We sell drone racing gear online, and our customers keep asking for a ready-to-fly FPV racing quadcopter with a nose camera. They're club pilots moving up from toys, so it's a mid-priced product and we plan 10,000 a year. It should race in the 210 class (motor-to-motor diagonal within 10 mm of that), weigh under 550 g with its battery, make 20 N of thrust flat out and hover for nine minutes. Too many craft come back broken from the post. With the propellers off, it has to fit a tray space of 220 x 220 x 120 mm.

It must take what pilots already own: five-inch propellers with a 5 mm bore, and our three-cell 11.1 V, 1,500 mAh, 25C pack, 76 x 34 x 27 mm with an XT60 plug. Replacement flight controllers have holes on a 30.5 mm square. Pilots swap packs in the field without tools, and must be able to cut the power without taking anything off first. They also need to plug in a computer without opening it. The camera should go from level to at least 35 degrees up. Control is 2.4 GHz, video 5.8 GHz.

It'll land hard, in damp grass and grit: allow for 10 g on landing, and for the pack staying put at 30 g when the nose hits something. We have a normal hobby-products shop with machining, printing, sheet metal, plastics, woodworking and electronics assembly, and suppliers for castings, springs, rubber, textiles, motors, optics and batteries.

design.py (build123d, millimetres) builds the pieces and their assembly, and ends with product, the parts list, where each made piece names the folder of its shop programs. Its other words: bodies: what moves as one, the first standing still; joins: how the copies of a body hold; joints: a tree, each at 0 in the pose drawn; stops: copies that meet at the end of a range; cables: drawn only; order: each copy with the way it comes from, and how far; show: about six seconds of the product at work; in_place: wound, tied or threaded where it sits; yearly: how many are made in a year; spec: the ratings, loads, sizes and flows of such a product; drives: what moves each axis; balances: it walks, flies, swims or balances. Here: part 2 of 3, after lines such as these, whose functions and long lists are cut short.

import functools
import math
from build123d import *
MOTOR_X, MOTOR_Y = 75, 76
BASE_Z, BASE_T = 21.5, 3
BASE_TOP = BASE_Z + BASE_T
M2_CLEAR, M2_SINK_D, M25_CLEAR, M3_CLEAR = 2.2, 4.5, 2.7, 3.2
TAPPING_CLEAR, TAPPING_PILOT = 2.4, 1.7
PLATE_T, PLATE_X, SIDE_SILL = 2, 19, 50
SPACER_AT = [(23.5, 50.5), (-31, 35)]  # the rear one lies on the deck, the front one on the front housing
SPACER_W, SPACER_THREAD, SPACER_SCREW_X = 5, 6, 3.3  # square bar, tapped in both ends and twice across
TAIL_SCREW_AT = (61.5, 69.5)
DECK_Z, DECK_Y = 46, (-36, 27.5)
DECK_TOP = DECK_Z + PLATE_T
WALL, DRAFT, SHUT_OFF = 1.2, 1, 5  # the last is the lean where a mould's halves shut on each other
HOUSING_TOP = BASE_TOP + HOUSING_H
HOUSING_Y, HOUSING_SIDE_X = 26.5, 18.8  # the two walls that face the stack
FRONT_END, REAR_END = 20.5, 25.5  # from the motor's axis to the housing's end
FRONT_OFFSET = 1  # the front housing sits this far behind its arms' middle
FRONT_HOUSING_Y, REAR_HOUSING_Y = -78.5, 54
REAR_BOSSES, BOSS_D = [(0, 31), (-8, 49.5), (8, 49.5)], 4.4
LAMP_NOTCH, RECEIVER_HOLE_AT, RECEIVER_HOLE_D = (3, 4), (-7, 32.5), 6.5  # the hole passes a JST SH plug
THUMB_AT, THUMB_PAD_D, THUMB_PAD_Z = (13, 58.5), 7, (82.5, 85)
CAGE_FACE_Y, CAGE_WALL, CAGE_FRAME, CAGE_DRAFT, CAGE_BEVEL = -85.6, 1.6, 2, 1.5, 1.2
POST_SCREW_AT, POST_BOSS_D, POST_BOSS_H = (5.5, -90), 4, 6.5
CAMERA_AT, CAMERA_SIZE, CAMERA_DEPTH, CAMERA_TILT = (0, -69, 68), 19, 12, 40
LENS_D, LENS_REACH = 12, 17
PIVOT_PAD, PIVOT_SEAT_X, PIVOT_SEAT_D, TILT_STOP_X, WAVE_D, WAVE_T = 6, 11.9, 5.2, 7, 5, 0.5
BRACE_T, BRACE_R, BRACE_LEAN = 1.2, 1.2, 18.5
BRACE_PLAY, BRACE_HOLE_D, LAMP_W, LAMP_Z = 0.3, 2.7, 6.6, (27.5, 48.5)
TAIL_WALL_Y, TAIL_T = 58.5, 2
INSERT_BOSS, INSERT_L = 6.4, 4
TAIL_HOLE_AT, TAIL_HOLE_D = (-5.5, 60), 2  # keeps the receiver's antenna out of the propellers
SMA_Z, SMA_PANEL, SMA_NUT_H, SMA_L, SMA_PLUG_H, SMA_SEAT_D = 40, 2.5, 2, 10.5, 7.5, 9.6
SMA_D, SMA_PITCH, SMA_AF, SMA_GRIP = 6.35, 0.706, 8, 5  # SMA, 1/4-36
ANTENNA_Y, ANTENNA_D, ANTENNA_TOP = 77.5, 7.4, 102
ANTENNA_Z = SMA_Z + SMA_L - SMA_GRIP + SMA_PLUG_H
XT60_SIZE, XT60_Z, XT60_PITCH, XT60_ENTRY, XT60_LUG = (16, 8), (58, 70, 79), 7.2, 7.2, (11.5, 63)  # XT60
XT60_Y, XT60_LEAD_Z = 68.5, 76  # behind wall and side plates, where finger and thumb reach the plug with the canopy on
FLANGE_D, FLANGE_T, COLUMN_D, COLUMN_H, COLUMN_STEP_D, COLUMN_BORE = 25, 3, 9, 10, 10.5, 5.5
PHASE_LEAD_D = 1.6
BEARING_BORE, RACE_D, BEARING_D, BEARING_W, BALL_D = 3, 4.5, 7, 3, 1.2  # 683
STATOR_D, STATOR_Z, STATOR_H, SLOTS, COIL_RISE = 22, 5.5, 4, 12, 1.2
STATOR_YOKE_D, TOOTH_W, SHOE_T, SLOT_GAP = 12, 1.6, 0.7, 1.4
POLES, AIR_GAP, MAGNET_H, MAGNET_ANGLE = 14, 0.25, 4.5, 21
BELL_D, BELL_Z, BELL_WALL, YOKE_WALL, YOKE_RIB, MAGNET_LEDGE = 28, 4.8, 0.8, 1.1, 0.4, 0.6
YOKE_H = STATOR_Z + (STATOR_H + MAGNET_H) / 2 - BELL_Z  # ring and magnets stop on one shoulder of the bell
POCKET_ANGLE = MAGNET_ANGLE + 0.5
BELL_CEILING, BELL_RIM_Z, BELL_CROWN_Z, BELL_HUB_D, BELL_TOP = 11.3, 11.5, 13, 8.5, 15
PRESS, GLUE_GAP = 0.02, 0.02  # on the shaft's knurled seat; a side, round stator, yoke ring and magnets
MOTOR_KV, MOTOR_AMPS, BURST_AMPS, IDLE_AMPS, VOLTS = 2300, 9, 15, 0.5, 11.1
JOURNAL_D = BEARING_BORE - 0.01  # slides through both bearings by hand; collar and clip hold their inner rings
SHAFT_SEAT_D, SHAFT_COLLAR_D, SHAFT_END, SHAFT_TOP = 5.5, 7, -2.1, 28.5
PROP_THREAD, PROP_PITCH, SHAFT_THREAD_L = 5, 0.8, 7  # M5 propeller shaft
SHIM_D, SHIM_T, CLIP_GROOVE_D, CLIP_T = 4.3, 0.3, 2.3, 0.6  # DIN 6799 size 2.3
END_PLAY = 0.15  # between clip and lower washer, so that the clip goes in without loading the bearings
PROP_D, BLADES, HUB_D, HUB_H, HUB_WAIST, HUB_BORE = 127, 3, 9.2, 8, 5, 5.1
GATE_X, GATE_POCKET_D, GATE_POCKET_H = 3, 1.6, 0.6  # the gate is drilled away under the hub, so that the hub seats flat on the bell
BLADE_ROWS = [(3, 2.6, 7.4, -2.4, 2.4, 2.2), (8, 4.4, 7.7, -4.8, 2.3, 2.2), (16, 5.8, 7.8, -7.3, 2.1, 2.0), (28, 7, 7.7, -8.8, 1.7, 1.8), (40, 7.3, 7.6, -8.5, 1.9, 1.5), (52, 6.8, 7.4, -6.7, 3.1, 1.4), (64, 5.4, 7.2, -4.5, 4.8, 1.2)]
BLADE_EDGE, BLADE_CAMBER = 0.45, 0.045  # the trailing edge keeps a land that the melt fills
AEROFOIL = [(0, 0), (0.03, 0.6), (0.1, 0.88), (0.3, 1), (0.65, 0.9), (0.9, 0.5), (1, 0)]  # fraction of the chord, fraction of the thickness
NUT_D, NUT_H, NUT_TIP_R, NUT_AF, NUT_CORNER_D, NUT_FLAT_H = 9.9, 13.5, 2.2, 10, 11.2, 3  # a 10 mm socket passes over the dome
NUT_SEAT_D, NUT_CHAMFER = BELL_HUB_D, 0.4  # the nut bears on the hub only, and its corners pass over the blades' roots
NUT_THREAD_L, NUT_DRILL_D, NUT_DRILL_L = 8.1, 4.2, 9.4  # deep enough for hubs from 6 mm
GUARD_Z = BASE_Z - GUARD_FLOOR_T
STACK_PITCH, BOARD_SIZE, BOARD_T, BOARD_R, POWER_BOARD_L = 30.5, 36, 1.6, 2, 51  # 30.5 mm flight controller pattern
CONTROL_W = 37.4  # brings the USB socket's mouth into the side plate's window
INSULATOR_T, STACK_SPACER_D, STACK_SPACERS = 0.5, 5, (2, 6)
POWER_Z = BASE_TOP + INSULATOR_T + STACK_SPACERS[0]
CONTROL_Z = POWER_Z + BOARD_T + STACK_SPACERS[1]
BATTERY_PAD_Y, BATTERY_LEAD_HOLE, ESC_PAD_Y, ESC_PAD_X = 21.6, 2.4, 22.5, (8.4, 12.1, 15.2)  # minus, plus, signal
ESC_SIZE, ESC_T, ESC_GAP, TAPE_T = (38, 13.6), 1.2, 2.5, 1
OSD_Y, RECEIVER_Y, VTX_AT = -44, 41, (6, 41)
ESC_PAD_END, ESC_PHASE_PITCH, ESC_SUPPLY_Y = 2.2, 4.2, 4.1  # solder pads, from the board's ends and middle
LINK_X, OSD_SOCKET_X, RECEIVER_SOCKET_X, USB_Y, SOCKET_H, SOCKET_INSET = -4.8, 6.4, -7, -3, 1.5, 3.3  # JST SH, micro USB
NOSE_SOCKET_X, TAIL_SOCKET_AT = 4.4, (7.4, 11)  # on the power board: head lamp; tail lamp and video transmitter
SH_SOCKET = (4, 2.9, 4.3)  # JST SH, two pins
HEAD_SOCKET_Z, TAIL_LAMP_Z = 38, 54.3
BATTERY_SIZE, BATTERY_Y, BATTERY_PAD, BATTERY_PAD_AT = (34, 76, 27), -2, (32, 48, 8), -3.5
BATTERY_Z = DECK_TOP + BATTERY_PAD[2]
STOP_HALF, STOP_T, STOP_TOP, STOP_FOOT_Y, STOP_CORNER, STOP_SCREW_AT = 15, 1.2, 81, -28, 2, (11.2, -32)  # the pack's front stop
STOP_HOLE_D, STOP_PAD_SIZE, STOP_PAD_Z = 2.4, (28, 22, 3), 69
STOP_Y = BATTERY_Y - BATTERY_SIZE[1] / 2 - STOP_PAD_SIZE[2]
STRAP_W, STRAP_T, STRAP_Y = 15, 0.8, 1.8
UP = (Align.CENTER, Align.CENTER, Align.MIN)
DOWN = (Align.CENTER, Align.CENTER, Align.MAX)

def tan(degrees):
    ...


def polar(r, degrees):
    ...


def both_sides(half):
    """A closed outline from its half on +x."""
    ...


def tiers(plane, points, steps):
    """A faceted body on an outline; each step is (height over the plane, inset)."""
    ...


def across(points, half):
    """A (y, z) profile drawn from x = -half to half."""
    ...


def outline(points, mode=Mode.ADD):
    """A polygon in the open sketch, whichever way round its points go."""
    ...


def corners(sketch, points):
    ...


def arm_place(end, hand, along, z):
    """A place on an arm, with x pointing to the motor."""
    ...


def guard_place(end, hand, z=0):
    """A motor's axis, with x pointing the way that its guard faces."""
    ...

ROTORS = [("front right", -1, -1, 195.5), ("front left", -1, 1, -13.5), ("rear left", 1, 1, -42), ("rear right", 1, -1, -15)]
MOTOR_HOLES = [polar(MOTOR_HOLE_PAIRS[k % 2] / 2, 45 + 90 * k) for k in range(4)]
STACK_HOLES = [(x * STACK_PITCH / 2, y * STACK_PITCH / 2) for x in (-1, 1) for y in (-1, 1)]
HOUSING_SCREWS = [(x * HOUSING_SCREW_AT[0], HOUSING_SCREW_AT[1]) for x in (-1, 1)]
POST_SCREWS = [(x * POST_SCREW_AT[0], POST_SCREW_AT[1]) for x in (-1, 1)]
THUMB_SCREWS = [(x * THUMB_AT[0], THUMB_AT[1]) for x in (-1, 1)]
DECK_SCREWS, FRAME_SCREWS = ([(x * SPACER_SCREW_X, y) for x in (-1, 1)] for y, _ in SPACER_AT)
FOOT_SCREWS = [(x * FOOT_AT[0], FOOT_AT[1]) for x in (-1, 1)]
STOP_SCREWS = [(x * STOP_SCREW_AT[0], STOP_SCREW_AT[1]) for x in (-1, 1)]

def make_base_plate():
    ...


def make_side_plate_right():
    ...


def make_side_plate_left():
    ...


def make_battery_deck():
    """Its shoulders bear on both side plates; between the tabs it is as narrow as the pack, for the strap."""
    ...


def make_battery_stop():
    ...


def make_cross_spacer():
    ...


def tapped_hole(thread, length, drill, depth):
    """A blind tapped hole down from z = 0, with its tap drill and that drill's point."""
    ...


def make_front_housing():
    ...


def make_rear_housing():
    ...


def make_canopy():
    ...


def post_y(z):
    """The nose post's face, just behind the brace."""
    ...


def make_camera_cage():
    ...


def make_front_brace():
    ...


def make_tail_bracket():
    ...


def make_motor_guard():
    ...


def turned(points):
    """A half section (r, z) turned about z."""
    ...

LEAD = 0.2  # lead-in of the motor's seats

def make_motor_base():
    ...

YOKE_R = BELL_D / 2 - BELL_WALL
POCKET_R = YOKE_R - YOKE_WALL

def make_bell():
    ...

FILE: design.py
def make_yoke_ring():
    """Ribs between the pockets space the magnets."""
    with BuildPart() as ring:
        Cylinder(YOKE_R - GLUE_GAP, YOKE_H, align=UP)
        chamfer(ring.edges().sort_by(Axis.Z)[-1], LEAD)
        Hole(POCKET_R - YOKE_RIB)
        with BuildSketch():
            with PolarLocations(0, POLES):
                outline([(0, 0), polar(YOKE_R, -POCKET_ANGLE / 2), polar(YOKE_R, POCKET_ANGLE / 2)])
            Circle(POCKET_R, mode=Mode.INTERSECT)
        extrude(amount=YOKE_H, mode=Mode.SUBTRACT)
    return ring.part


CLIP_Z = -SHIM_T - END_PLAY - CLIP_T
COLLAR_Z = COLUMN_H + SHIM_T
SHAFT_LOWER = [(JOURNAL_D / 2 - LEAD, SHAFT_END), (JOURNAL_D / 2, SHAFT_END + LEAD), (JOURNAL_D / 2, COLLAR_Z), (SHAFT_COLLAR_D / 2, COLLAR_Z)]
SHAFT_UPPER = [(PROP_THREAD / 2 - 0.5, SHAFT_TOP), (PROP_THREAD / 2, SHAFT_TOP - 0.5), (PROP_THREAD / 2, BELL_TOP - 0.2), (SHAFT_SEAT_D / 2 + PRESS / 2, BELL_TOP - 0.7), (SHAFT_SEAT_D / 2 + PRESS / 2, BELL_CEILING), (SHAFT_COLLAR_D / 2, BELL_CEILING)]
RELIEF_D, RELIEF_W = 3.9, 1.5


def make_shaft():
    """The bell's seat is knurled, drawn plain"""
    with BuildPart() as shaft:
        with BuildSketch(Plane.XZ):
            outline([(0, SHAFT_END), *SHAFT_LOWER, *SHAFT_UPPER[::-1], (0, SHAFT_TOP)])
            with Locations((CLIP_GROOVE_D / 2, CLIP_Z)):
                Rectangle(1, CLIP_T + 0.05, align=Align.MIN, mode=Mode.SUBTRACT)
            with Locations((RELIEF_D / 2, SHAFT_TOP - SHAFT_THREAD_L - RELIEF_W)):
                Rectangle(1, RELIEF_W, align=Align.MIN, mode=Mode.SUBTRACT)
        revolve()
    return shaft.part


def make_stator_core():
    with BuildPart() as core:
        with BuildSketch(Plane.XY.offset(STATOR_Z)):
            Circle(STATOR_D / 2)
            Circle(STATOR_D / 2 - SHOE_T, mode=Mode.SUBTRACT)
            with PolarLocations(STATOR_D / 2, SLOTS, 180 / SLOTS):
                Rectangle(3, SLOT_GAP, mode=Mode.SUBTRACT)
            with PolarLocations(STATOR_D / 2 - SHOE_T / 2, SLOTS):
                Rectangle((STATOR_D - STATOR_YOKE_D) / 2, TOOTH_W, align=(Align.MAX, Align.CENTER))
            Circle(STATOR_YOKE_D / 2)
            Circle(COLUMN_D / 2, mode=Mode.SUBTRACT)
        extrude(amount=STATOR_H)
    return core.part


def make_winding():
    start, end = STATOR_YOKE_D / 2 + 0.3, STATOR_D / 2 - SHOE_T - 0.3
    with BuildPart() as coil:
        with BuildSketch(Plane.YZ.offset(start)):
            RectangleRounded(TOOTH_W + 1.4, STATOR_H + 2 * COIL_RISE - 0.6, 1.1)
        with BuildSketch(Plane.YZ.offset(end)):
            RectangleRounded(TOOTH_W + 2.4, STATOR_H + 2 * COIL_RISE, 1.5)
        loft(ruled=True)
        Box(STATOR_D, TOOTH_W, STATOR_H, mode=Mode.SUBTRACT)
    with BuildPart() as winding:
        with Locations((0, 0, STATOR_Z + STATOR_H / 2)), PolarLocations(0, SLOTS):
            add(coil.part)
        with Locations((0, 0, STATOR_Z - COIL_RISE)):  # the turns that lead from coil to coil
            Cylinder(start + 1.2, 0.8, align=UP)
            Cylinder(start + 0.4, 0.8, align=UP, mode=Mode.SUBTRACT)
    return winding.part


def make_magnet():
    inner = STATOR_D / 2 + AIR_GAP
    with BuildPart() as magnet:
        with BuildSketch(Plane.XZ), Locations((inner, STATOR_Z + STATOR_H / 2)):
            Rectangle(POCKET_R - GLUE_GAP - inner, MAGNET_H, align=(Align.MIN, Align.CENTER))
        revolve(revolution_arc=MAGNET_ANGLE)
    return magnet.part


def tube(outside, bore, length, edge=0):
    with BuildPart() as ring:
        Cylinder(outside / 2, length, align=UP)
        Hole(bore / 2)
        if edge:
            chamfer(ring.edges().filter_by(GeomType.CIRCLE), edge)
    return ring.part


# ---- Propeller and nut


def camber_line(row, f):
    """(y, z) on a blade's middle surface, at the fraction f of its chord from the leading edge."""
    _, y0, z0, y1, z1, _ = row
    return y0 + f * (y1 - y0), z0 + f * (z1 - z0) + 4 * BLADE_CAMBER * (y0 - y1) * f * (1 - f)


def blade_section(row):
    """A cambered aerofoil with a round nose."""
    r, thick = row[0], row[5]
    faces = [[Vector(r, y, z + way * (f * BLADE_EDGE + k * (thick - 0.3 * BLADE_EDGE)) / 2) for f, k in AEROFOIL for y, z in [camber_line(row, f)]] for way in (1, -1)]
    steps = [math.sqrt(f) for f, _ in AEROFOIL]
    tail = lambda points: (points[-1] - points[-2]) * (2 / (1 - AEROFOIL[-2][0]))
    top, bottom = (Edge.make_spline(points, [Vector(0, 0, way * 1.3 * thick), tail(points)], parameters=steps, scale=False) for points, way in zip(faces, (1, -1)))
    return Wire([top, Edge.make_line(faces[0][-1], faces[1][-1]), bottom])


@functools.cache
def make_propeller_ccw():
    with BuildPart() as blade:
        add(Solid.make_loft([blade_section(row) for row in BLADE_ROWS]))
        Cylinder(PROP_D / 2, 3 * HUB_H, mode=Mode.INTERSECT)
    with BuildPart() as propeller:
        with BuildSketch(Plane.XZ):
            outline([(0, 0), (HUB_D / 2 - HUB_WAIST * tan(4), 0), (HUB_D / 2, HUB_WAIST), (HUB_D / 2 - (HUB_H - HUB_WAIST) * tan(DRAFT), HUB_H), (0, HUB_H)])
        revolve()
        with PolarLocations(0, BLADES, 0):
            add(blade.part)
        Hole(HUB_BORE / 2)
        with Locations((GATE_X, 0)):
            r = GATE_POCKET_D / 2
            add(turned([(0, 0), (r, 0), (r, GATE_POCKET_H), (0, GATE_POCKET_H + r / tan(59))]), mode=Mode.SUBTRACT)
    return propeller.part


def make_propeller_cw():
    with BuildPart() as propeller:
        add(mirror(make_propeller_ccw(), Plane.XZ, mode=Mode.PRIVATE))
    return propeller.part


NUT_RISE = NUT_H - NUT_TIP_R - NUT_FLAT_H
NUT_FLANK_R = (NUT_RISE**2 + (NUT_D / 2) ** 2 - NUT_TIP_R**2) / (NUT_D - 2 * NUT_TIP_R)
NUT_BLEND = (NUT_TIP_R * (NUT_FLANK_R - NUT_D / 2) / (NUT_FLANK_R - NUT_TIP_R), NUT_FLAT_H + NUT_RISE * NUT_FLANK_R / (NUT_FLANK_R - NUT_TIP_R))
NUT_COLLAR = [(NUT_D / 2, NUT_FLAT_H), (NUT_CORNER_D / 2, NUT_FLAT_H - NUT_CHAMFER), (NUT_CORNER_D / 2, NUT_CHAMFER), (NUT_SEAT_D / 2, 0)]


def make_prop_nut():
    with BuildPart() as nut:
        with BuildSketch(Plane.XZ):
            with BuildLine():
                Polyline((0, NUT_H), (0, 0), *NUT_COLLAR[::-1])
                RadiusArc(NUT_COLLAR[0], NUT_BLEND, -NUT_FLANK_R)
                RadiusArc(NUT_BLEND, (0, NUT_H), -NUT_TIP_R)
            make_face()
        revolve()
        with BuildSketch():
            Circle(NUT_D)
            RegularPolygon(NUT_AF / 2, 6, major_radius=False, mode=Mode.SUBTRACT)
        extrude(amount=NUT_FLAT_H, mode=Mode.SUBTRACT)
        with Locations(Plane.XY.reverse()):
            add(tapped_hole(PROP_THREAD, NUT_THREAD_L, NUT_DRILL_D, NUT_DRILL_L), mode=Mode.SUBTRACT)
    return nut.part


# ---- Boards, insulator and pads


def flat(size, thickness, radius, holes=()):
    with BuildPart() as sheet:
        with BuildSketch():
            RectangleRounded(*size, radius)
            for x, y, d in holes:
                with Locations((x, y)):
                    Circle(d / 2, mode=Mode.SUBTRACT)
        extrude(amount=thickness)
    return sheet.part


MOUNTING_HOLES = [(x, y, M3_CLEAR) for x, y in STACK_HOLES]
# Size, thickness, corner radius and holes of the die-cut pieces
INSULATOR = ((2 * PLATE_X - 0.2, POWER_BOARD_L), INSULATOR_T, BOARD_R, MOUNTING_HOLES)
CONTROLLER_TAPE = ((ESC_SIZE[0] - 1, ESC_SIZE[1] - 1), TAPE_T, 1)
MODULE_TAPE = ((14, 12), TAPE_T, 1)
PAD = (BATTERY_PAD[:2], BATTERY_PAD[2], 3)
SPACER_PAD = ((BATTERY_PAD[0], SPACER_W), BATTERY_PAD[2] - SPACER_W, 1)
STOP_PAD = (STOP_PAD_SIZE[:2], STOP_PAD_SIZE[2], 2)


def make_power_board():
    return flat((BOARD_SIZE, POWER_BOARD_L), BOARD_T, BOARD_R, MOUNTING_HOLES + [(x * XT60_PITCH / 2, BATTERY_PAD_Y, BATTERY_LEAD_HOLE) for x in (-1, 1)])


def make_flight_controller():
    return flat((CONTROL_W, BOARD_SIZE), BOARD_T, BOARD_R, MOUNTING_HOLES)


def make_speed_controller():
    return flat(ESC_SIZE, ESC_T, 1)


def make_insulator():
    return flat(*INSULATOR)


def make_controller_tape():
    return flat(*CONTROLLER_TAPE)


def make_module_tape():
    return flat(*MODULE_TAPE)


def make_battery_pad():
    return flat(*PAD)


def make_spacer_pad():
    return flat(*SPACER_PAD)


def make_stop_pad():
    return flat(*STOP_PAD)


# ---- Bought parts


def screw(d, length, head, socket):
    """A screw from its head's half section; socket is (across flats, depth)."""
    with BuildPart() as bolt:
        add(turned([(0, -length), (0.38 * d, -length), (d / 2, -length + 0.12 * d), *head, (0, head[-1][1])]))
        with BuildSketch(Plane.XY.offset(head[-1][1])):
            RegularPolygon(socket[0] / 2, 6, major_radius=False)
        extrude(amount=-socket[1], mode=Mode.SUBTRACT)
    return bolt.part


def button_screw(length):
    return screw(3, length, [(1.5, 0), (2.85, 0), (2.85, 0.25), (2.4, 0.9), (1.3, 1.65)], (2, 1.1))


def sunk_screw(length):
    return screw(2, length, [(1, -1.24), (2.24, 0)], (1.3, 0.8))


def pan_screw(d, length, head_d, head_h, tip):
    with BuildPart() as bolt:
        add(turned([(0, -length), (0.1 * d if tip > 1 else 0.38 * d, -length), (d / 2, -length + tip), (d / 2, 0), (head_d / 2, 0), (head_d / 2, head_h / 2), (0.3 * head_d, head_h), (0, head_h)]))
        with Locations((0, 0, head_h)):
            for turn in (0, 90):
                Box(d, 0.5, 0.9, rotation=(0, 0, turn), align=DOWN, mode=Mode.SUBTRACT)
    return bolt.part


def hex_nut(d, across_flats, height, collar=0):
    """With a collar, a nylon-insert nut."""
    with BuildPart() as nut:
        with BuildSketch():
            RegularPolygon(across_flats / 2, 6, major_radius=False)
            Circle(d / 2, mode=Mode.SUBTRACT)
        extrude(amount=height)
        if collar:
            add(turned([(d / 2, height), (0.475 * across_flats, height), (0.4 * across_flats, height + collar), (d / 2, height + collar)]))
    return nut.part


def insert(d):
    return turned([(d / 2, 0), (d / 2 + 0.5, 0), (d / 2 + 0.5, -INSERT_L), (d / 2, -INSERT_L)])


def bearing_ring(outside, bore, play, mode):
    """The row of balls goes with the outer ring and runs in the inner ring's groove; it is drawn as one ring"""
    with BuildPart() as ring:
        add(tube(outside, bore, BEARING_W, 0.15))
        with Locations((0, 0, BEARING_W / 2)):
            Torus((BEARING_BORE + BEARING_D) / 4, (BALL_D + play) / 2, mode=mode)
    return ring.part


def make_clip():
    with BuildPart() as clip:
        with BuildSketch():
            Circle(3)
            Circle(CLIP_GROOVE_D / 2, mode=Mode.SUBTRACT)
            outline([(0, -0.97), (1.2, -0.97), (3, -1.5), (3, 1.5), (1.2, 0.97), (0, 0.97)], Mode.SUBTRACT)
        extrude(amount=CLIP_T)
    return clip.part


def make_thumb_screw():
    with BuildPart() as thumb:
        add(turned([(0, -6), (1, -6), (1.25, -5.7), (1.25, 0), (3.4, 0), (3.4, 0.5), (1.5, 1.2), (0, 1.2)]))
        with BuildSketch(Plane.YZ), Locations((0, 1)):
            Ellipse(2.2, 1.9)
            Rectangle(5, 2, align=(Align.CENTER, Align.MAX), mode=Mode.SUBTRACT)
        extrude(amount=0.6, both=True)
    return thumb.part


def make_camera():
    """Built about its pivot, looking along -y."""
    with BuildPart() as camera:
        Box(CAMERA_SIZE - 0.6, CAMERA_DEPTH, CAMERA_SIZE)
        chamfer(camera.edges(), 0.8)
        Cylinder(2.5, CAMERA_SIZE, rotation=(0, 90, 0))
        with BuildSketch(Plane.XY):  # M12 lens in its holder
            outline([(0, 0), (6.9, 0), (6.9, -9), (LENS_D / 2, -9), (LENS_D / 2, 0.5 - LENS_REACH), (LENS_D / 2 - 0.5, -LENS_REACH), (LENS_D / 2 - 0.8, -LENS_REACH), (LENS_D / 2 - 0.8, 1.5 - LENS_REACH), (0, 1.5 - LENS_REACH)])
        revolve(axis=Axis.Y)
        for hand in (-1, 1):
            with Locations(Plane((hand * CAMERA_SIZE / 2, 0, 0), z_dir=(hand, 0, 0))):
                Hole(1, 4)
        with Locations((0, CAMERA_DEPTH / 2, -5)):
            Box(6, 2, 3)
    return camera.part


def make_camera_lens():
    r, back = LENS_D / 2 - 0.8, 1.5 - LENS_REACH
    with BuildPart() as lens:
        with BuildSketch():
            with BuildLine():
                Polyline((0, back - 1.4), (0, back), (r, back), (r, back - 1.4), (r - 1, back - 1.4), (r - 1.3, back - 1), (r - 2.2, back - 1), (2.3, back - 0.5))
                RadiusArc((2.3, back - 0.5), (0, back - 1.4), 3.4)
            make_face()
        revolve(axis=Axis.Y)
    return lens.part


def make_head_lamp():
    with BuildPart() as lamp:
        strip = lambda z0, z1, a, b: [(post_y(z0) + a, z0), (post_y(z0) + b, z0), (post_y(z1) + b, z1), (post_y(z1) + a, z1)]
        add(across(strip(LAMP_Z[0] + 0.2, LAMP_Z[1] - 0.2, 0, CAGE_FRAME), LAMP_W / 2 - 0.1))
        add(across(strip(BASE_TOP + POST_BOSS_H + 1, LAMP_Z[1] + 1.5, CAGE_FRAME, CAGE_FRAME + 1), 5.5))
        add(across(strip(HEAD_SOCKET_Z, HEAD_SOCKET_Z + SH_SOCKET[2], CAGE_FRAME + 1, CAGE_FRAME + 1 + SH_SOCKET[1]), SH_SOCKET[0] / 2))
    return lamp.part


def make_tail_lamp():
    with BuildPart() as lamp:
        Box(18, 1, 6, align=(Align.CENTER, Align.MIN, Align.CENTER))
        with GridLocations(13, 0, 2, 1):
            Box(3.5, 2.6, 3.5, align=(Align.CENTER, Align.MIN, Align.CENTER))
        with Locations((0, 1, -3)):
            Box(*SH_SOCKET, align=(Align.CENTER, Align.MIN, Align.MIN))
    return lamp.part


def module(size, parts):
    """A bought board with its parts as (x, y, length, width, height)."""
    with BuildPart() as board:
        Box(*size, 1.2, align=UP)
        for x, y, *block in parts:
            with Locations((x, y, 1.2)):
                Box(*block, align=UP)
    return board.part


def make_display_module():
    chips = [(0, -2, 9.7, 4.4, 1.2), (-3.5, 3, 5, 4, 1), (3.5, 2.6, 5, 3, 1.4), (0, -7.8, 6, 3.5, 3.5), (-3.6, 7.8, 6, 3.5, 3.5), (3.6, 7.8, 6, 3.5, 3.5)]
    return module((16, 20), chips + [(x, y, 1.6, 0.9, 0.9) for x in (-6.5, 6.5) for y in (-8, -6, -4, -2, 0)])


def make_receiver():
    return module((20, 11), [(0, 0, 4, 4, 1), (5.5, -2, 3.2, 2.5, 0.8), (5.5, 2.5, 3, 3, 1), (-7, -3, 5, 4, 2.6)])


def make_video_transmitter():
    return module((20, 16), [(3, 1, 12, 12, 2.8), (-6, 4, 3, 3, 1.6), (-6.5, -5.5, 6, 4, 3), (2.5, -6.6, 4, 2, 2)])


def make_battery():
    with BuildPart() as battery:
        Box(*BATTERY_SIZE, align=UP)
        fillet(battery.edges(), 3)
        with Locations((0, BATTERY_SIZE[1] / 2, 10)):
            Box(5.7, 8, 12.4)  # JST-XH balance plug
    return battery.part


def make_battery_strap():
    half, top = BATTERY_SIZE[0] / 2, BATTERY_Z + BATTERY_SIZE[2]
    with BuildPart() as strap:
        with BuildSketch(Plane.XZ) as loop:
            outline(both_sides([(half, DECK_Z), (half, top)]))
            fillet(corners(loop, both_sides([(half, top)])), 3)
            bundle = loop.face()
            offset(amount=STRAP_T)
            add(bundle, mode=Mode.SUBTRACT)
        extrude(amount=STRAP_W / 2, both=True)
    return strap.part


def xt60(play, z0, z1):
    """The keyed XT60 outline, less play all round."""
    x, y = XT60_SIZE[0] / 2, XT60_SIZE[1] / 2
    return tiers(Plane.XY, [(x, -y), (x, y), (2.5 - x, y), (-x, y - 2.5), (-x, 2.5 - y), (2.5 - x, -y)], [(z0, play), (z1, play)])


def make_battery_socket():
    bottom, mouth, _ = XT60_Z
    with BuildPart() as socket:
        add(xt60(0, bottom, mouth))
        with BuildSketch(Plane.XZ.offset(-XT60_SIZE[1] / 2)), Locations((0, XT60_LUG[1])):
            SlotCenterToCenter(2 * XT60_LUG[0], 6)
            with GridLocations(2 * XT60_LUG[0], 0, 2, 1):
                Circle(TAPPING_CLEAR / 2, mode=Mode.SUBTRACT)
        extrude(amount=2)
        add(xt60(1, mouth - 7.5, mouth), mode=Mode.SUBTRACT)
        with Locations((0, 0, mouth - 7.5)), GridLocations(XT60_PITCH, 0, 2, 1):
            Cylinder(1.75, 6.5, align=UP)
    return socket.part


def make_battery_plug():
    _, mouth, top = XT60_Z
    with BuildPart() as plug:
        add([xt60(0, mouth, top), xt60(1.05, mouth - XT60_ENTRY, mouth)])
        with Locations((0, 0, mouth - XT60_ENTRY)), GridLocations(XT60_PITCH, 0, 2, 1):
            Cylinder(1.75, 7, align=UP, mode=Mode.SUBTRACT)
        with Locations(*[(0, 0, z) for z in range(mouth + 2, top - 1, 2)]), GridLocations(XT60_SIZE[0], 0, 2, 1):
            Box(1.2, XT60_SIZE[1], 1, mode=Mode.SUBTRACT)  # grip
    return plug.part


def make_antenna_socket():
    """Along z, its flange under z = 0; the pigtail leaves along -y."""
    with BuildPart() as socket:
        with BuildSketch():
            RegularPolygon(SMA_AF / 2, 6, major_radius=False)
        extrude(amount=-2)
        Cylinder(SMA_D / 2, SMA_L, align=UP)
        Box(5, 5, 7, align=DOWN)
        with Locations((0, 0, -4.5)):
            Cylinder(1.5, 6, rotation=(90, 0, 0), align=UP)
    return socket.part


def make_antenna_plug():
    with BuildPart() as plug:
        with BuildSketch():
            RegularPolygon(SMA_AF / 2, 6, major_radius=False)
        extrude(amount=SMA_PLUG_H)
        Cylinder(SMA_D / 2, SMA_GRIP, align=UP, mode=Mode.SUBTRACT)
    return plug.part


def make_antenna():
    with BuildPart() as stub:
        Cylinder(ANTENNA_D / 2, ANTENNA_TOP - ANTENNA_Z, align=UP)
        fillet(stub.edges().sort_by(Axis.Z)[-1], ANTENNA_D / 2 - 0.2)
    return stub.part


# ---- Where things sit


def facing(origin, way, x_dir=None):
    return Plane(origin, x_dir=x_dir, z_dir=way).location


def below(x, y, z=BASE_Z):
    """A screw that goes in from underneath."""
    return facing((x, y, z), (0, 0, -1))


def esc_place(end, hand, z):
    """A speed controller's middle, x pointing to its motor."""
    return arm_place(end, hand, (REAR_END if end > 0 else FRONT_END) + ESC_GAP + ESC_SIZE[0] / 2, z) * Pos(0, hand * (end < 0) * FRONT_OFFSET)


MOTORS = [guard_place(end, hand, BASE_TOP) for _, end, hand, _ in ROTORS]
BELLS = [Location((hand * MOTOR_X, end * MOTOR_Y, BASE_TOP), angle) for _, end, hand, angle in ROTORS]
BELL_TURN = 45  # first window, from the first blade
ESCS = [esc_place(end, hand, BASE_TOP + TAPE_T) for _, end, hand, _ in ROTORS]
MODULES = [(0, OSD_Y, BASE_TOP), (0, RECEIVER_Y, BASE_TOP), (*VTX_AT, HOUSING_TOP)]
SMA = Location((0, ANTENNA_Y, SMA_Z))
XT60 = Location((0, XT60_Y, 0), 180)

if __name__ == "__main__":
    guard, motor_base, core, winding, bell, yoke, magnet, shaft, nut = make_motor_guard(), make_motor_base(), make_stator_core(), make_winding(), make_bell(), make_yoke_ring(), make_magnet(), make_shaft(), make_prop_nut()
    outer_ring, inner_ring, shim, clip = bearing_ring(BEARING_D, RACE_D + 0.02, 0, Mode.ADD), bearing_ring(RACE_D, BEARING_BORE, 0.02, Mode.SUBTRACT), tube(SHIM_D, BEARING_BORE + 0.1, SHIM_T), make_clip()
    prop_ccw, prop_cw, esc, esc_tape, module_tape, spacer = make_propeller_ccw(), make_propeller_cw(), make_speed_controller(), make_controller_tape(), make_module_tape(), make_cross_spacer()
    short_spacer, long_spacer = (tube(STACK_SPACER_D, M3_CLEAR, h) for h in STACK_SPACERS)
    motor_screw, stack_screw, side_screw, housing_screw, thumb_screw = button_screw(8), button_screw(20), sunk_screw(6), sunk_screw(14), make_thumb_screw()
    nose_screw, boss_screw = (pan_screw(2.2, length, 4.2, 1.8, 1.75) for length in (9.5, 8))
    pivot_screw, frame_screw = (pan_screw(2, length, 4, 1.6, 0.24) for length in (6, 16))
    m3_nut, m2_nut, m2_insert, m25_insert, wave_washer = hex_nut(3, 5.5, 2.4, 1.6), hex_nut(2, 4, 1.6, 0.6), insert(2), insert(2.5), tube(WAVE_D, M2_CLEAR, WAVE_T)
    assembly = Compound(children=[
        Location() * make_base_plate(),  # Base plate-1

        Location() * make_side_plate_right(),  # Side plate right-1
        Location() * make_side_plate_left(),  # Side plate left-1
        Location() * make_battery_deck(),  # Battery deck-1
        *[facing((0, y, z), (1, 0, 0), (0, 1, 0)) * spacer for y, z in SPACER_AT],  # Cross spacer
        *[below(x, y) * frame_screw for x, y in FRAME_SCREWS],  # Frame screw
        *[below(x, y, DECK_Z) * side_screw for x, y in DECK_SCREWS + STOP_SCREWS],  # Deck screw
        Location() * make_battery_stop(),  # Battery stop-1
        *[Location((x, y, DECK_TOP + STOP_T)) * m2_nut for x, y in STOP_SCREWS],  # Stop nut
        *[facing((hand * (PLATE_X + PLATE_T), y, z), (hand, 0, 0)) * side_screw for hand in (-1, 1) for y, z in [*SPACER_AT, TAIL_SCREW_AT]],  # Side screw
        Location() * make_front_housing(),  # Front housing-1
        Location() * make_rear_housing(),  # Rear housing-1
        *[Location((x, y, HOUSING_TOP)) * housing_screw for x, y in HOUSING_SCREWS],  # Housing screw
        *[below(x, y) * m2_nut for x, y in HOUSING_SCREWS],  # Housing nut
        *[below(x, y) * boss_screw for x, y in REAR_BOSSES],  # Boss screw
        Location() * make_canopy(),  # Canopy-1
        *[Location((x, y, THUMB_PAD_Z[1])) * thumb_screw for x, y in THUMB_SCREWS],  # Thumb screw
        Location() * make_camera_cage(),  # Camera cage-1
        Location() * make_front_brace(),  # Front brace-1
        *[below(x, y, BASE_Z - BRACE_T) * nose_screw for x, y in POST_SCREWS],  # Nose screw
        Location() * make_head_lamp(),  # Head lamp-1
        Location(CAMERA_AT) * make_camera(),  # Camera-1
        Location(CAMERA_AT) * make_camera_lens(),  # Camera lens-1
        *[facing((hand * PIVOT_SEAT_X, *CAMERA_AT[1:]), (hand, 0, 0)) * wave_washer for hand in (-1, 1)],  # Pivot washer
        *[facing((hand * (PIVOT_SEAT_X + WAVE_T), *CAMERA_AT[1:]), (hand, 0, 0)) * pivot_screw for hand in (-1, 1)],  # Pivot screw
        Location() * make_tail_bracket(),  # Tail bracket-1
        *[below(x, y) * nose_screw for x, y in FOOT_SCREWS],  # Foot screw
        *[facing((hand * PLATE_X, *TAIL_SCREW_AT), (hand, 0, 0)) * m2_insert for hand in (-1, 1)],  # Side insert
        *[Location((x, y, THUMB_PAD_Z[0])) * m25_insert for x, y in THUMB_SCREWS],  # Canopy insert
        Location((0, TAIL_WALL_Y + TAIL_T, TAIL_LAMP_Z)) * make_tail_lamp(),  # Tail lamp-1
        XT60 * make_battery_socket(),  # Battery socket-1
        *[facing((hand * XT60_LUG[0], XT60_Y - XT60_SIZE[1] / 2 + 2, XT60_LUG[1]), (0, 1, 0)) * boss_screw for hand in (-1, 1)],  # Socket screw
        SMA * make_antenna_socket(),  # Antenna socket-1
        SMA * Pos(Z=SMA_PANEL) * hex_nut(SMA_D, SMA_AF, SMA_NUT_H),  # Antenna nut-1
        SMA * Pos(Z=SMA_L - SMA_GRIP) * make_antenna_plug(),  # Antenna plug-1
        Location((0, ANTENNA_Y, ANTENNA_Z)) * make_antenna(),  # Antenna-1
        *[guard_place(end, hand) * guard for _, end, hand, _ in ROTORS],  # Motor guard
        *[place * motor_base for place in MOTORS],  # Motor base
        *[place * below(x, y, GUARD_Z - BASE_TOP) * motor_screw for place in MOTORS for x, y in MOTOR_HOLES],  # Motor screw
        *[place * core for place in MOTORS],  # Stator core
        *[place * winding for place in MOTORS],  # Stator winding
        *[place * Pos(Z=z) * outer_ring for place in MOTORS for z in (0, COLUMN_H - BEARING_W)],  # Bearing outer ring
        *[place * Pos(Z=z) * inner_ring for place in MOTORS for z in (0, COLUMN_H - BEARING_W)],  # Bearing inner ring
        *[place * Pos(Z=z) * shim for place in MOTORS for z in (-SHIM_T, COLUMN_H)],  # Shaft washer
        *[place * Pos(Z=CLIP_Z) * clip for place in MOTORS],  # Shaft clip
        *[place * shaft for place in BELLS[::2]],  # Right-hand shaft
        *[place * shaft for place in BELLS[1::2]],  # Left-hand shaft
        *[place * Rot(Z=BELL_TURN) * bell for place in BELLS],  # Bell
        *[place * Pos(Z=BELL_Z) * yoke for place in BELLS],  # Yoke ring
        *[place * Rot(Z=360 * k / POLES - MAGNET_ANGLE / 2) * magnet for place in BELLS for k in range(POLES)],  # Magnet
        *[place * Pos(Z=BELL_TOP) * prop_ccw for place in BELLS[::2]],  # Propeller CCW
        *[place * Pos(Z=BELL_TOP) * prop_cw for place in BELLS[1::2]],  # Propeller CW
        *[place * Pos(Z=BELL_TOP + HUB_H) * nut for place in BELLS[::2]],  # Silver prop nut
        *[place * Pos(Z=BELL_TOP + HUB_H) * nut for place in BELLS[1::2]],  # Black prop nut
        Location((0, 0, BASE_TOP)) * make_insulator(),  # Insulator-1
        *[below(x, y) * stack_screw for x, y in STACK_HOLES],  # Stack screw
        *[Location((x, y, BASE_TOP + INSULATOR_T)) * short_spacer for x, y in STACK_HOLES],  # Short spacer
        Location((0, 0, POWER_Z)) * make_power_board(),  # Power board-1
        *[Location((x, y, POWER_Z + BOARD_T)) * long_spacer for x, y in STACK_HOLES],  # Long spacer
        Location((0, 0, CONTROL_Z)) * make_flight_controller(),  # Flight controller-1
        *[Location((x, y, CONTROL_Z + BOARD_T)) * m3_nut for x, y in STACK_HOLES],  # Stack nut
        *[place * Pos(Z=-TAPE_T) * esc_tape for place in ESCS],  # Controller tape
        *[place * esc for place in ESCS],  # Speed controller
        *[Location(at) * module_tape for at in MODULES],  # Module tape
        Location(MODULES[0]) * Pos(Z=TAPE_T) * make_display_module(),  # Display module-1
        Location(MODULES[1]) * Pos(Z=TAPE_T) * make_receiver(),  # Receiver-1
        Location(MODULES[2]) * Pos(Z=TAPE_T) * make_video_transmitter(),  # Video transmitter-1
        Location((0, BATTERY_PAD_AT, DECK_TOP)) * make_battery_pad(),  # Battery pad-1
        Location((0, SPACER_AT[0][0], DECK_TOP + SPACER_W)) * make_spacer_pad(),  # Spacer pad-1
        facing((0, STOP_Y, STOP_PAD_Z), (0, 1, 0), (1, 0, 0)) * make_stop_pad(),  # Stop pad-1
        Location((0, BATTERY_Y, BATTERY_Z)) * make_battery(),  # Battery-1
        XT60 * make_battery_plug(),  # Battery plug-1
        Location((0, STRAP_Y, 0)) * make_battery_strap(),  # Battery strap-1
    ])


# ---- The product


def copies(name, first, last=None):
    return [f"{name}-{k}" for k in range(first, (last or first) + 1)]


def made(folder, material, finish, **more):
    return {"folder": folder, "material": material, "finish": finish, **more}


def bought(name, finish, material, grams, **more):
    return {"bought": name, "finish": finish, "material": material, "grams": grams, **more}


def thread(male, d, pitch, start, end, **more):
    return {"male": male, "d": d, "pitch": pitch, "from": list(start), "to": list(end), **more}


def put(names, way=None, travel=None):
    return {"put": [names] if isinstance(names, str) else names, **({"from": list(way), "travel": travel} if way else {})}


def lead(d, finish, *points):
    """A cable on the frame through (place, heading) pairs."""
    return {"d": d, "finish": finish + " rubber", "through": [[body[0] if body else "frame", [round(v, 2) for v in at], [round(v, 3) for v in way]] for at, way, *body in points]}


def cores(d, colours, *points):
    """Cores that lie side by side along x."""
    shifts = [(k - (len(colours) - 1) / 2) * d for k in range(len(colours))]
    return [lead(d, colour, *[((x + shift, y, z), *rest) for (x, y, z), *rest in points]) for colour, shift in zip(colours, shifts)]


def on(place, at, way):
    """A point and a heading given on a placed part."""
    start = (place * Pos(*at)).position
    return tuple(start), tuple((place * Pos(*(Vector(at) + Vector(way)))).position - start)


FROM_ABOVE, FROM_BELOW, FORWARD, AFT = (0, 0, 1), (0, 0, -1), (0, -1, 0), (0, 1, 0)
CARBON = "phenolic laminate"
CARBON_LOOK, BLACK, ANODISED = "#2c2c2e plastic", "#303030 plastic", "black anodised"
SHAFT_THREAD = [thread(True, PROP_THREAD, PROP_PITCH, (0, 0, SHAFT_TOP), (0, 0, SHAFT_TOP - SHAFT_THREAD_L))]
NUT_THREAD = [thread(False, PROP_THREAD, PROP_PITCH, (0, 0, 0), (0, 0, NUT_THREAD_L))]
STATOR, CAMERA, ANTENNA, BATTERY = "wound brushless motor stator 2204, 12 slots, 2300 KV, 11.1 V 100 W", "FPV camera 540 TVL 19 x 19, M12 lens, 5 V 0.5 W", "5.8 GHz stub antenna with SMA plug", "LiPo battery 3S 11.1 V 1500 mAh 25C with XT60 plug and balance plug"

torque = lambda amps: round((amps - IDLE_AMPS) * 30 / math.pi / MOTOR_KV, 3)

SWING_R, SWING = 6.6, [(38, 1.4, 0.25), (76, 2.5, 0.2)]  # the front motors' leads swing from the diagonal onto the arm: angle, height, slope

bodies, joints, drives, joins, motor_steps, prop_steps, cables = {"frame": []}, [], [], [], [], [], []
for k, (name, end, hand, _) in enumerate(ROTORS):
    n, rotor, anticlockwise = k + 1, f"{name} rotor", k % 2 == 0
    shaft_n, prop_n, nut_n = (f"{kind}-{k // 2 + 1}" for kind in (("Right-hand shaft", "Propeller CCW", "Silver prop nut") if anticlockwise else ("Left-hand shaft", "Propeller CW", "Black prop nut")))
    outers, inners, washers = (copies(kind, 2 * n - 1, 2 * n) for kind in ("Bearing outer ring", "Bearing inner ring", "Shaft washer"))
    magnets = copies("Magnet", POLES * k + 1, POLES * n)
    bodies[rotor] = [shaft_n, f"Bell-{n}", f"Yoke ring-{n}", *magnets, prop_n, nut_n, *inners, *washers, f"Shaft clip-{n}"]
    joints.append({"name": rotor, "type": "hinge", "on": "frame", "moves": rotor, "at": [hand * MOTOR_X, end * MOTOR_Y, BASE_TOP + COLUMN_H / 2], "axis": [0, 0, 1 if anticlockwise else -1]})
    drives.append({"joint": rotor, "by": [f"Stator core-{n}", magnets[0]], "rated": torque(MOTOR_AMPS), "peak": torque(BURST_AMPS), "speed": round(MOTOR_KV * VOLTS * 6)})
    joins += [[shaft_n, f"Bell-{n}", "press"], [f"Shaft clip-{n}", shaft_n, "snap"], *[[ring, f"Motor base-{n}", "press"] for ring in outers],
              [f"Yoke ring-{n}", f"Bell-{n}", "glue"], [f"Stator core-{n}", f"Motor base-{n}", "glue"], *[[m, f"Yoke ring-{n}", "glue"] for m in magnets],  # heat-cured epoxy; a dab of it in the rim balances the bell
              *[[screw_n, f"Motor base-{n}", "glue"] for screw_n in copies("Motor screw", 4 * k + 1, 4 * n)],  # 0.15 N m, which the guard's nylon bears for good, and thread locker
              [f"Controller tape-{n}", "Base plate-1", "glue"], [f"Speed controller-{n}", f"Controller tape-{n}", "glue"]]
    motor_steps += [
        {"group": f"{name} magnet ring", "steps": [put(f"Yoke ring-{n}"), put(magnets, FROM_BELOW, 6)]},  # on a flat nest, which sets the magnets flush with the ring's chamfered end
        {"group": f"{name} bell", "steps": [put(f"Bell-{n}"), put(shaft_n, FROM_BELOW, 26), put(f"@{name} magnet ring", FROM_BELOW, 14), put(washers[1], FROM_BELOW, 14)]},
        {"group": f"{name} motor", "steps": [put(f"Motor base-{n}"), put([outers[0], inners[0]], FROM_BELOW, 5), put([outers[1], inners[1]], FROM_ABOVE, 5), put([f"Stator core-{n}", f"Stator winding-{n}"], FROM_ABOVE, 8),
                                             put(f"@{name} bell", FROM_ABOVE, 15), put(washers[0], FROM_BELOW, 4), put(f"Shaft clip-{n}", on(MOTORS[k], (0, 0, 0), (-1, 0, 0))[1], 8)]},
        put(f"@{name} motor", FROM_ABOVE, 8), put(f"Motor guard-{n}", FROM_BELOW, 20),
        *[{"put": [screw_n], "path": [[0, 0, -8.5], list(on(MOTORS[k], (0, 0, 0), (0, math.copysign(20, y), 0))[1])]} for screw_n, (_, y) in zip(copies("Motor screw", 4 * k + 1, 4 * n), MOTOR_HOLES)]]
    past_canopy = {"turn": {"at": joints[-1]["at"], "axis": [0, 0, 1], "angle": -50 * hand}} if end > 0 else {}
    prop_steps += [{**put(prop_n, FROM_ABOVE, 16), **past_canopy}, put(nut_n, FROM_ABOVE, 8)]
    # Three phase leads to the stator; plus, minus and signal to the power board
    pad_x = ESC_SIZE[0] / 2 - ESC_PAD_END
    for phase in (-1, 0, 1):
        y, low = phase * (PHASE_LEAD_D + 0.1), PHASE_LEAD_D / 2
        swing = [on(MOTORS[k] * Pos(-FLANGE_D / 2, -hand * SWING_R) * Rot(Z=hand * turn), (0, y + hand * SWING_R, z), (-1, 0, rise)) for turn, z, rise in SWING] if end < 0 else [on(MOTORS[k], (-15.5, y, low), (-1, 0, 0)), on(ESCS[k], (ESC_SIZE[0] / 2, phase * ESC_PHASE_PITCH, ESC_T + low), (-1, 0, 0))]
        cables.append(lead(PHASE_LEAD_D, "black", on(MOTORS[k], (-7, y, STATOR_Z - COIL_RISE), (-0.27, 0, -1)), *[on(MOTORS[k], (x, y, low), (-1, 0, 0)) for x in (-11.7, -FLANGE_D / 2)], *swing,
                           on(ESCS[k], (pad_x - 1, phase * ESC_PHASE_PITCH, ESC_T + low), (-1, 0, 0))))
    for d, colour, y, x, lane, rise in zip((1.8, 1.8, 1.2), ("black", "red", "white"), (-ESC_SUPPLY_Y, ESC_SUPPLY_Y, 0), ESC_PAD_X, (10.4, 13, 15.4), (0, 0.8, 1.2)):
        start, _ = on(ESCS[k], (-pad_x, y, ESC_T + d / 2), (-1, 0, 0))
        height, inward = POWER_Z + BOARD_T + d / 2, (0, -end, 0)
        run = [((hand * lane, -47, height - 1.4 + rise), inward), ((hand * lane, -38, height - 1 + rise), inward)] if end < 0 else []
        cables.append(lead(d, colour, (start, (-hand * (0.5 if end < 0 else 1), -end * (1 if end < 0 else 0.6), 0.1)), *run, ((hand * x, end * (HOUSING_Y + 1), height), inward), ((hand * x, end * ESC_PAD_Y, height), inward)))

POWER_TOP, CONTROL_TOP, EDGE, PAIR = POWER_Z + BOARD_T, CONTROL_Z + BOARD_T, BOARD_SIZE / 2, ["red", "black"]
for hand, colour in zip((-1, 1), PAIR):
    x = hand * XT60_PITCH / 2
    # The pack's leads run aft to its angled plug, under the canopy's notch; they leave the pack half a stroke above it, so they stay slack as it is pulled
    cables.append(lead(3.5, colour, ((hand * 12, BATTERY_Y + BATTERY_SIZE[1] / 2, XT60_LEAD_Z + XT60_ENTRY / 2), AFT), ((hand * 5.5, 52, XT60_LEAD_Z - 0.8), (-hand * 0.42, 1, -0.13)), ((x, XT60_Y - XT60_SIZE[1] / 2, XT60_LEAD_Z), AFT)))
    cables.append(lead(3.5, colour, ((x, XT60_Y, XT60_Z[0]), FROM_BELOW), ((x, XT60_Y - 11.5, 46.5), FORWARD), ((x, BATTERY_PAD_Y + 11.5, 43), FORWARD), ((x, BATTERY_PAD_Y, 31.5), FROM_BELOW), ((x, BATTERY_PAD_Y, POWER_TOP), FROM_BELOW)))
TAIL_X, TAIL_MOUTH = TAIL_SOCKET_AT[0], TAIL_SOCKET_AT[1] + SOCKET_INSET
cables += [
    *cores(1, ["red", "black", "yellow", "green", *["white"] * 4], ((LINK_X, -EDGE, POWER_TOP + SOCKET_H), FORWARD), ((LINK_X, -EDGE - 4, POWER_TOP + SOCKET_H + 3.8), FROM_ABOVE), ((LINK_X, -EDGE, CONTROL_TOP + SOCKET_H), AFT)),
    *cores(0.8, ["red", "black", "black", "black"], ((OSD_SOCKET_X, -EDGE, CONTROL_TOP + SOCKET_H), FORWARD), ((4.5, -31.5, 39.7), FORWARD), ((3.6, OSD_Y + 7.8, 35), FROM_BELOW), ((3.6, OSD_Y + 7.8, BASE_TOP + 5.7), FROM_BELOW)),
    *cores(0.8, ["red", "black", "black"], ((0, CAMERA_AT[1] + CAMERA_DEPTH / 2 + 1, CAMERA_AT[2] - 5), AFT, "camera"), ((0, -47, 52), FROM_BELOW), ((0, OSD_Y - 7.8, 36), FROM_BELOW), ((0, OSD_Y - 7.8, BASE_TOP + 5.7), FROM_BELOW)),
    *cores(0.8, ["black", "yellow"], ((-3.6, OSD_Y + 7.8, BASE_TOP + 5.7), FROM_ABOVE), ((-3.6, OSD_Y + 7.8, 35), FROM_ABOVE), ((-2, -28, 42.5), AFT), ((0, 16, 42.5), AFT), ((0, 27, 36.2), AFT), ((VTX_AT[0] - 6.5, VTX_AT[1] - 7.5, 36.2), AFT)),
    *cores(1, PAIR, ((TAIL_X + 1.2, TAIL_MOUTH, POWER_TOP + SOCKET_H), AFT), ((TAIL_X + 1.2, 23, 33.3), (0, 1, 0.5)), ((VTX_AT[0] + 2.5, VTX_AT[1] - 7.6, 35.7), AFT)),
    lead(1.8, "#b08d6a", ((0, ANTENNA_Y - 6, SMA_Z - 4.5), FORWARD), ((0, 59, 36), (0, -1, 0.25)), ((0, VTX_AT[1] + 5.5, 37.4), FORWARD)),
    *cores(0.8, ["white", "black", "red"], ((RECEIVER_SOCKET_X, RECEIVER_Y - 5, BASE_TOP + 3.5), FORWARD), ((*RECEIVER_HOLE_AT, HOUSING_TOP - 0.6), FROM_ABOVE), ((RECEIVER_SOCKET_X, 26, CONTROL_TOP + SOCKET_H), FORWARD), ((RECEIVER_SOCKET_X, EDGE, CONTROL_TOP + SOCKET_H), FORWARD)),
    lead(1, "black", ((0, RECEIVER_Y + 5.5, BASE_TOP + 1.8), AFT), ((0, REAR_HOUSING_Y + 1, BASE_TOP + 1.8), AFT), ((-2.5, 59.5, 31), (-0.4, 0, 1)), ((-6.4, 54.5, 42), FROM_ABOVE), ((-6.4, 53.5, 55), FROM_ABOVE),
         *[((TAIL_HOLE_AT[0], y, TAIL_HOLE_AT[1]), AFT) for y in (TAIL_WALL_Y, TAIL_WALL_Y + TAIL_T - 0.5)], ((TAIL_HOLE_AT[0], 63.4, 63.5), FROM_ABOVE), ((TAIL_HOLE_AT[0], 63.4, 68), FROM_ABOVE)),  # receiver antenna
    *cores(0.8, PAIR, ((NOSE_SOCKET_X, -EDGE, POWER_TOP + SOCKET_H), FORWARD), ((6.65, -26, 29.8), FORWARD), ((7.6, -34.5, 29.9), (0.1, -1, 0)), ((8, -42, 30.2), FORWARD), ((5.5, -56, 29.5), (-0.3, -1, -0.1)), ((0, -70, 26.5), FORWARD), ((0, -81, 26.5), FORWARD),
           ((0, post_y(HEAD_SOCKET_Z) + CAGE_FRAME + 1 + SOCKET_H, HEAD_SOCKET_Z), (0, tan(BRACE_LEAN), 1))),
    *cores(0.8, PAIR, ((TAIL_X - 0.8, TAIL_MOUTH, POWER_TOP + SOCKET_H), AFT), ((TAIL_X - 0.8, 23, 33.8), (0, 1, 0.7)), ((TAIL_X - 0.8, 34, 39.7), AFT), ((0, 48, 41.5), (-0.1, 1, 0.4)), ((0, 59, 47), (0, 1, 0.2)),
           ((0, TAIL_WALL_Y + TAIL_T + 1 + SOCKET_H, TAIL_LAMP_Z - 3), FROM_ABOVE)),
]
bodies["camera"] = ["Camera-1", "Camera lens-1", *copies("Pivot screw", 1, 2)]
joints.append({"name": "camera tilt", "type": "hinge", "on": "frame", "moves": "camera", "at": list(CAMERA_AT), "axis": [-1, 0, 0], "range": [0, CAMERA_TILT], "holds_by": ["Pivot screw-1", "Camera cage-1"]})
SPIN = lambda degrees: {f"{name} rotor": degrees for name, *_ in ROTORS}

product = {
    "name": "210 FPV racing camera quadcopter",
    "yearly": 10000,
    "pieces": {
        "Base plate": made("base_plate", CARBON, CARBON_LOOK),
        "Side plate right": made("side_plate_right", CARBON, CARBON_LOOK),
        "Side plate left": made("side_plate_left", CARBON, CARBON_LOOK),
        "Battery deck": made("battery_deck", CARBON, CARBON_LOOK),
        "Battery stop": made("battery_stop", "aluminium 5052-H32", ANODISED),
        "Cross spacer": made("cross_spacer", "aluminium 6061-T6", ANODISED),
        "Front housing": made("front_housing", "ABS", BLACK),
        "Rear housing": made("rear_housing", "ABS", BLACK),
        "Canopy": made("canopy", "ABS", "#0c96e8 paint", inside=BLACK),
        "Camera cage": made("camera_cage", "PA6", "#404040 plastic"),
        "Front brace": made("front_brace", "aluminium 5052-H32", "aluminium"),
        "Tail bracket": made("tail_bracket", "PA6-GF30", "#404040 plastic"),
        "Motor guard": made("motor_guard", "PA6", BLACK),
        "Motor base": made("motor_base", "aluminium 6061-T6", ANODISED),
        "Bell": made("bell", "aluminium 6061-T6", ANODISED),
        "Yoke ring": made("yoke_ring", "free-cutting steel 11SMnPb30", "zinc steel"),
        "Right-hand shaft": made("shaft_right_hand", "stainless steel 420", "stainless steel", threads=SHAFT_THREAD),
        "Left-hand shaft": made("shaft_left_hand", "stainless steel 420", "stainless steel", threads=SHAFT_THREAD),  # cut left-handed
        "Propeller CCW": made("propeller_ccw", "PA6-GF30", "#444444 plastic"),
        "Propeller CW": made("propeller_cw", "PA6-GF30", "#444444 plastic"),
        "Silver prop nut": made("prop_nut_silver", "aluminium 6061-T6", "aluminium", threads=NUT_THREAD),
        "Black prop nut": made("prop_nut_black", "aluminium 6061-T6", ANODISED, threads=NUT_THREAD),  # tapped left-handed
        "Power board": made("power_board", "FR4", "black plastic"),
        "Flight controller": made("flight_controller", "FR4", "black plastic"),
        "Speed controller": made("speed_controller", "FR4", "black plastic"),
        "Insulator": made("insulator", "PET", "black plastic"),
        "Controller tape": made("controller_tape", "rubber", "dark grey rubber"),
        "Module tape": made("module_tape", "foam", "dark grey foam"),
        "Battery pad": made("battery_pad", "foam", "black foam"),
        "Spacer pad": made("spacer_pad", "foam", "black foam"),
        "Stop pad": made("stop_pad", "foam", "black foam"),
        "Stator core": bought(STATOR, "#8a9088 paint", "electrical steel M270-35A", 5.1),
        "Stator winding": bought(STATOR, "#d99a1c paint", "copper", 3.3),
        "Magnet": bought("neodymium arc magnet N45SH 4.5 x 4.3 x 0.8", "nickel", "neodymium", 0.12),
        "Bearing outer ring": {"bought": "BEARING 683"},
        "Bearing inner ring": {"bought": "BEARING 683"},
        "Shaft washer": bought("brass shim washer 3.1 x 4.3 x 0.3", "brass", "brass", 0.02),
        "Shaft clip": {"bought": "DIN6799 2.3"},
        "Camera": bought(CAMERA, "#181818 plastic", "ABS", 8, threads=[thread(False, 2, 0.4, (x * CAMERA_SIZE / 2, 0, 0), (x * (CAMERA_SIZE / 2 - 4), 0, 0)) for x in (-1, 1)]),
        "Camera lens": bought(CAMERA, "#76829c paint", "glass", 1),
        "Head lamp": bought("white LED strip with diffuser and JST SH socket 12 V 0.5 W", "white plastic", "PC", 1),
        "Tail lamp": bought("red LED strip with JST SH socket 12 V 0.3 W", "red plastic", "PC", 0.6),
        "Display module": bought("on-screen display module MAX7456, 5 V 0.4 W", "#3a3a34 plastic", "FR4", 3),
        "Receiver": bought("2.4 GHz 6-channel serial-bus receiver 5 V 0.2 W", "green plastic", "FR4", 2),
        "Video transmitter": bought("5.8 GHz video transmitter 200 mW, 7 to 17 V 2 W", "#505458 plastic", "FR4", 6),
        "Antenna socket": bought("right-angle SMA bulkhead socket 1/4-36 with pigtail", "gold", "brass", 3, threads=[thread(True, SMA_D, SMA_PITCH, (0, 0, SMA_L), (0, 0, 0))]),
        "Antenna nut": bought("SMA panel nut 1/4-36", "gold", "brass", 0.4, threads=[thread(False, SMA_D, SMA_PITCH, (0, 0, 0), (0, 0, SMA_NUT_H))]),
        "Antenna plug": bought(ANTENNA, "black paint", "brass", 2.2, threads=[thread(False, SMA_D, SMA_PITCH, (0, 0, 0), (0, 0, SMA_GRIP))]),
        "Antenna": bought(ANTENNA, "#262626 plastic", "TPE", 3),
        "Battery": bought(BATTERY, "#b4b4b4 plastic", "lithium polymer", 121),
        "Battery plug": bought(BATTERY, "#d8a820 plastic", "PA6", 4),
        "Battery socket": bought("XT60 panel socket 60 A", "#d8a820 plastic", "PA6", 5),
        "Battery strap": bought("hook-and-loop battery strap 15 x 200", "black fabric", "fabric", 3, flexible=True),
        "Short spacer": bought("nylon spacer M3 5 x 2", "black plastic", "PA6", 0.03),
        "Long spacer": bought("nylon spacer M3 5 x 6", "black plastic", "PA6", 0.08),
        "Thumb screw": bought("winged thumb screw M2.5x6", "blackened steel", "steel", 0.5, threads=[thread(True, 2.5, 0.45, (0, 0, 0), (0, 0, -6))]),
        "Motor screw": {"bought": "ISO7380 M3x8", "finish": "blackened steel"},
        "Stack screw": {"bought": "ISO7380 M3x20", "finish": "blackened steel"},
        "Stack nut": {"bought": "ISO10511 M3", "finish": "blackened steel"},
        "Side screw": {"bought": "ISO10642 M2x6", "finish": "blackened steel"},
        "Deck screw": {"bought": "ISO10642 M2x6", "finish": "blackened steel"},
        "Stop nut": {"bought": "ISO10511 M2", "finish": "blackened steel"},
        "Frame screw": {"bought": "ISO7045 M2x16", "finish": "blackened steel"},
        "Housing screw": {"bought": "ISO10642 M2x14", "finish": "blackened steel"},
        "Housing nut": {"bought": "ISO10511 M2", "finish": "blackened steel"},
        "Pivot screw": {"bought": "ISO7045 M2x6", "finish": "blackened steel"},
        "Pivot washer": {"bought": "DIN137 M2", "finish": "blackened steel"},
        "Boss screw": {"bought": "TAPPING 2.2x8", "finish": "blackened steel"},
        "Nose screw": {"bought": "TAPPING 2.2x9.5", "finish": "blackened steel"},
        "Foot screw": {"bought": "TAPPING 2.2x9.5", "finish": "blackened steel"},
        "Socket screw": {"bought": "TAPPING 2.2x8", "finish": "blackened steel"},
        "Side insert": {"bought": "INSERT M2x4"},
        "Canopy insert": {"bought": "INSERT M2.5x4"},
    },
    "bodies": bodies,
    "joints": joints,
    "stops": [{"joint": "camera tilt", "at": at, "between": ["Camera-1", "Camera cage-1"]} for at in (0, CAMERA_TILT)],
    "drives": drives,  # direct, each cooled by its propeller's wash
    "balances": True,
    "joins": [
        *joins,
        *[[name, "Tail bracket-1", "press"] for name in copies("Side insert", 1, 2) + copies("Canopy insert", 1, 2)],  # melted in hot
        *[[f"Side screw-{n}", into, "glue"] for n, into in enumerate(["Cross spacer-1", "Cross spacer-2", "Side insert-1", "Cross spacer-1", "Cross spacer-2", "Side insert-2"], 1)],  # thread locker
        *[[f"{kind} screw-{n}", into, "glue"] for kind, into in (("Deck", "Cross spacer-1"), ("Frame", "Cross spacer-2")) for n in (1, 2)],  # thread locker
        ["Camera lens-1", "Camera-1", "glue"],  # fitted by the camera's maker
        ["Head lamp-1", "Camera cage-1", "glue"], ["Tail lamp-1", "Tail bracket-1", "glue"], ["Battery pad-1", "Battery deck-1", "glue"], ["Spacer pad-1", "Cross spacer-1", "glue"], ["Stop pad-1", "Battery stop-1", "glue"],
        ["Module tape-1", "Base plate-1", "glue"], ["Module tape-2", "Base plate-1", "glue"], ["Module tape-3", "Rear housing-1", "glue"],
        ["Display module-1", "Module tape-1", "glue"], ["Receiver-1", "Module tape-2", "glue"], ["Video transmitter-1", "Module tape-3", "glue"],
        ["Battery strap-1", "Battery-1", "tie"], ["Battery strap-1", "Battery deck-1", "tie"],  # closed by hook and loop
    ],
    # Supply rails
    #   11.1 V, 37.5 A at most: battery -> XT60 plug at the tail, the hard disconnect -> 3.5 mm leads -> 60 A of fuses and a 0.5 milliohm shunt on the power board
    #     -> 1.8 mm leads -> four speed controllers, 9 A steady and 15 A in bursts each -> three phase leads -> stators
    #   11.1 V through a 0.5 A fuse: head and tail lamp, 0.07 A; through a 1 A fuse: video transmitter, 0.2 A; each on a lead with a JST SH plug at both ends
    #   5 V, 0.35 A of the plug's 1 A: step-down converter on the power board, ahead of those two fuses -> flat lead -> flight controller -> receiver, buzzer, display module -> camera
    #   3.3 V, 0.6 A: regulator on the flight controller -> processor and inertial sensor
    # Signals: receiver -> flight controller -> flat lead -> power board -> white leads -> speed controllers, which sense the rotors by their
    # induced voltage and stop when the throttle pulses stop; camera -> display module -> yellow lead -> video transmitter -> coax -> antenna
    # The shunt's amplifier reports the pack's current, and the flight controller trims the throttle to keep it within 37.5 A
    # The pack has no cut-off of its own, which would drop the craft: a divider reports its voltage, and the buzzer calls for a landing
    "cables": cables,
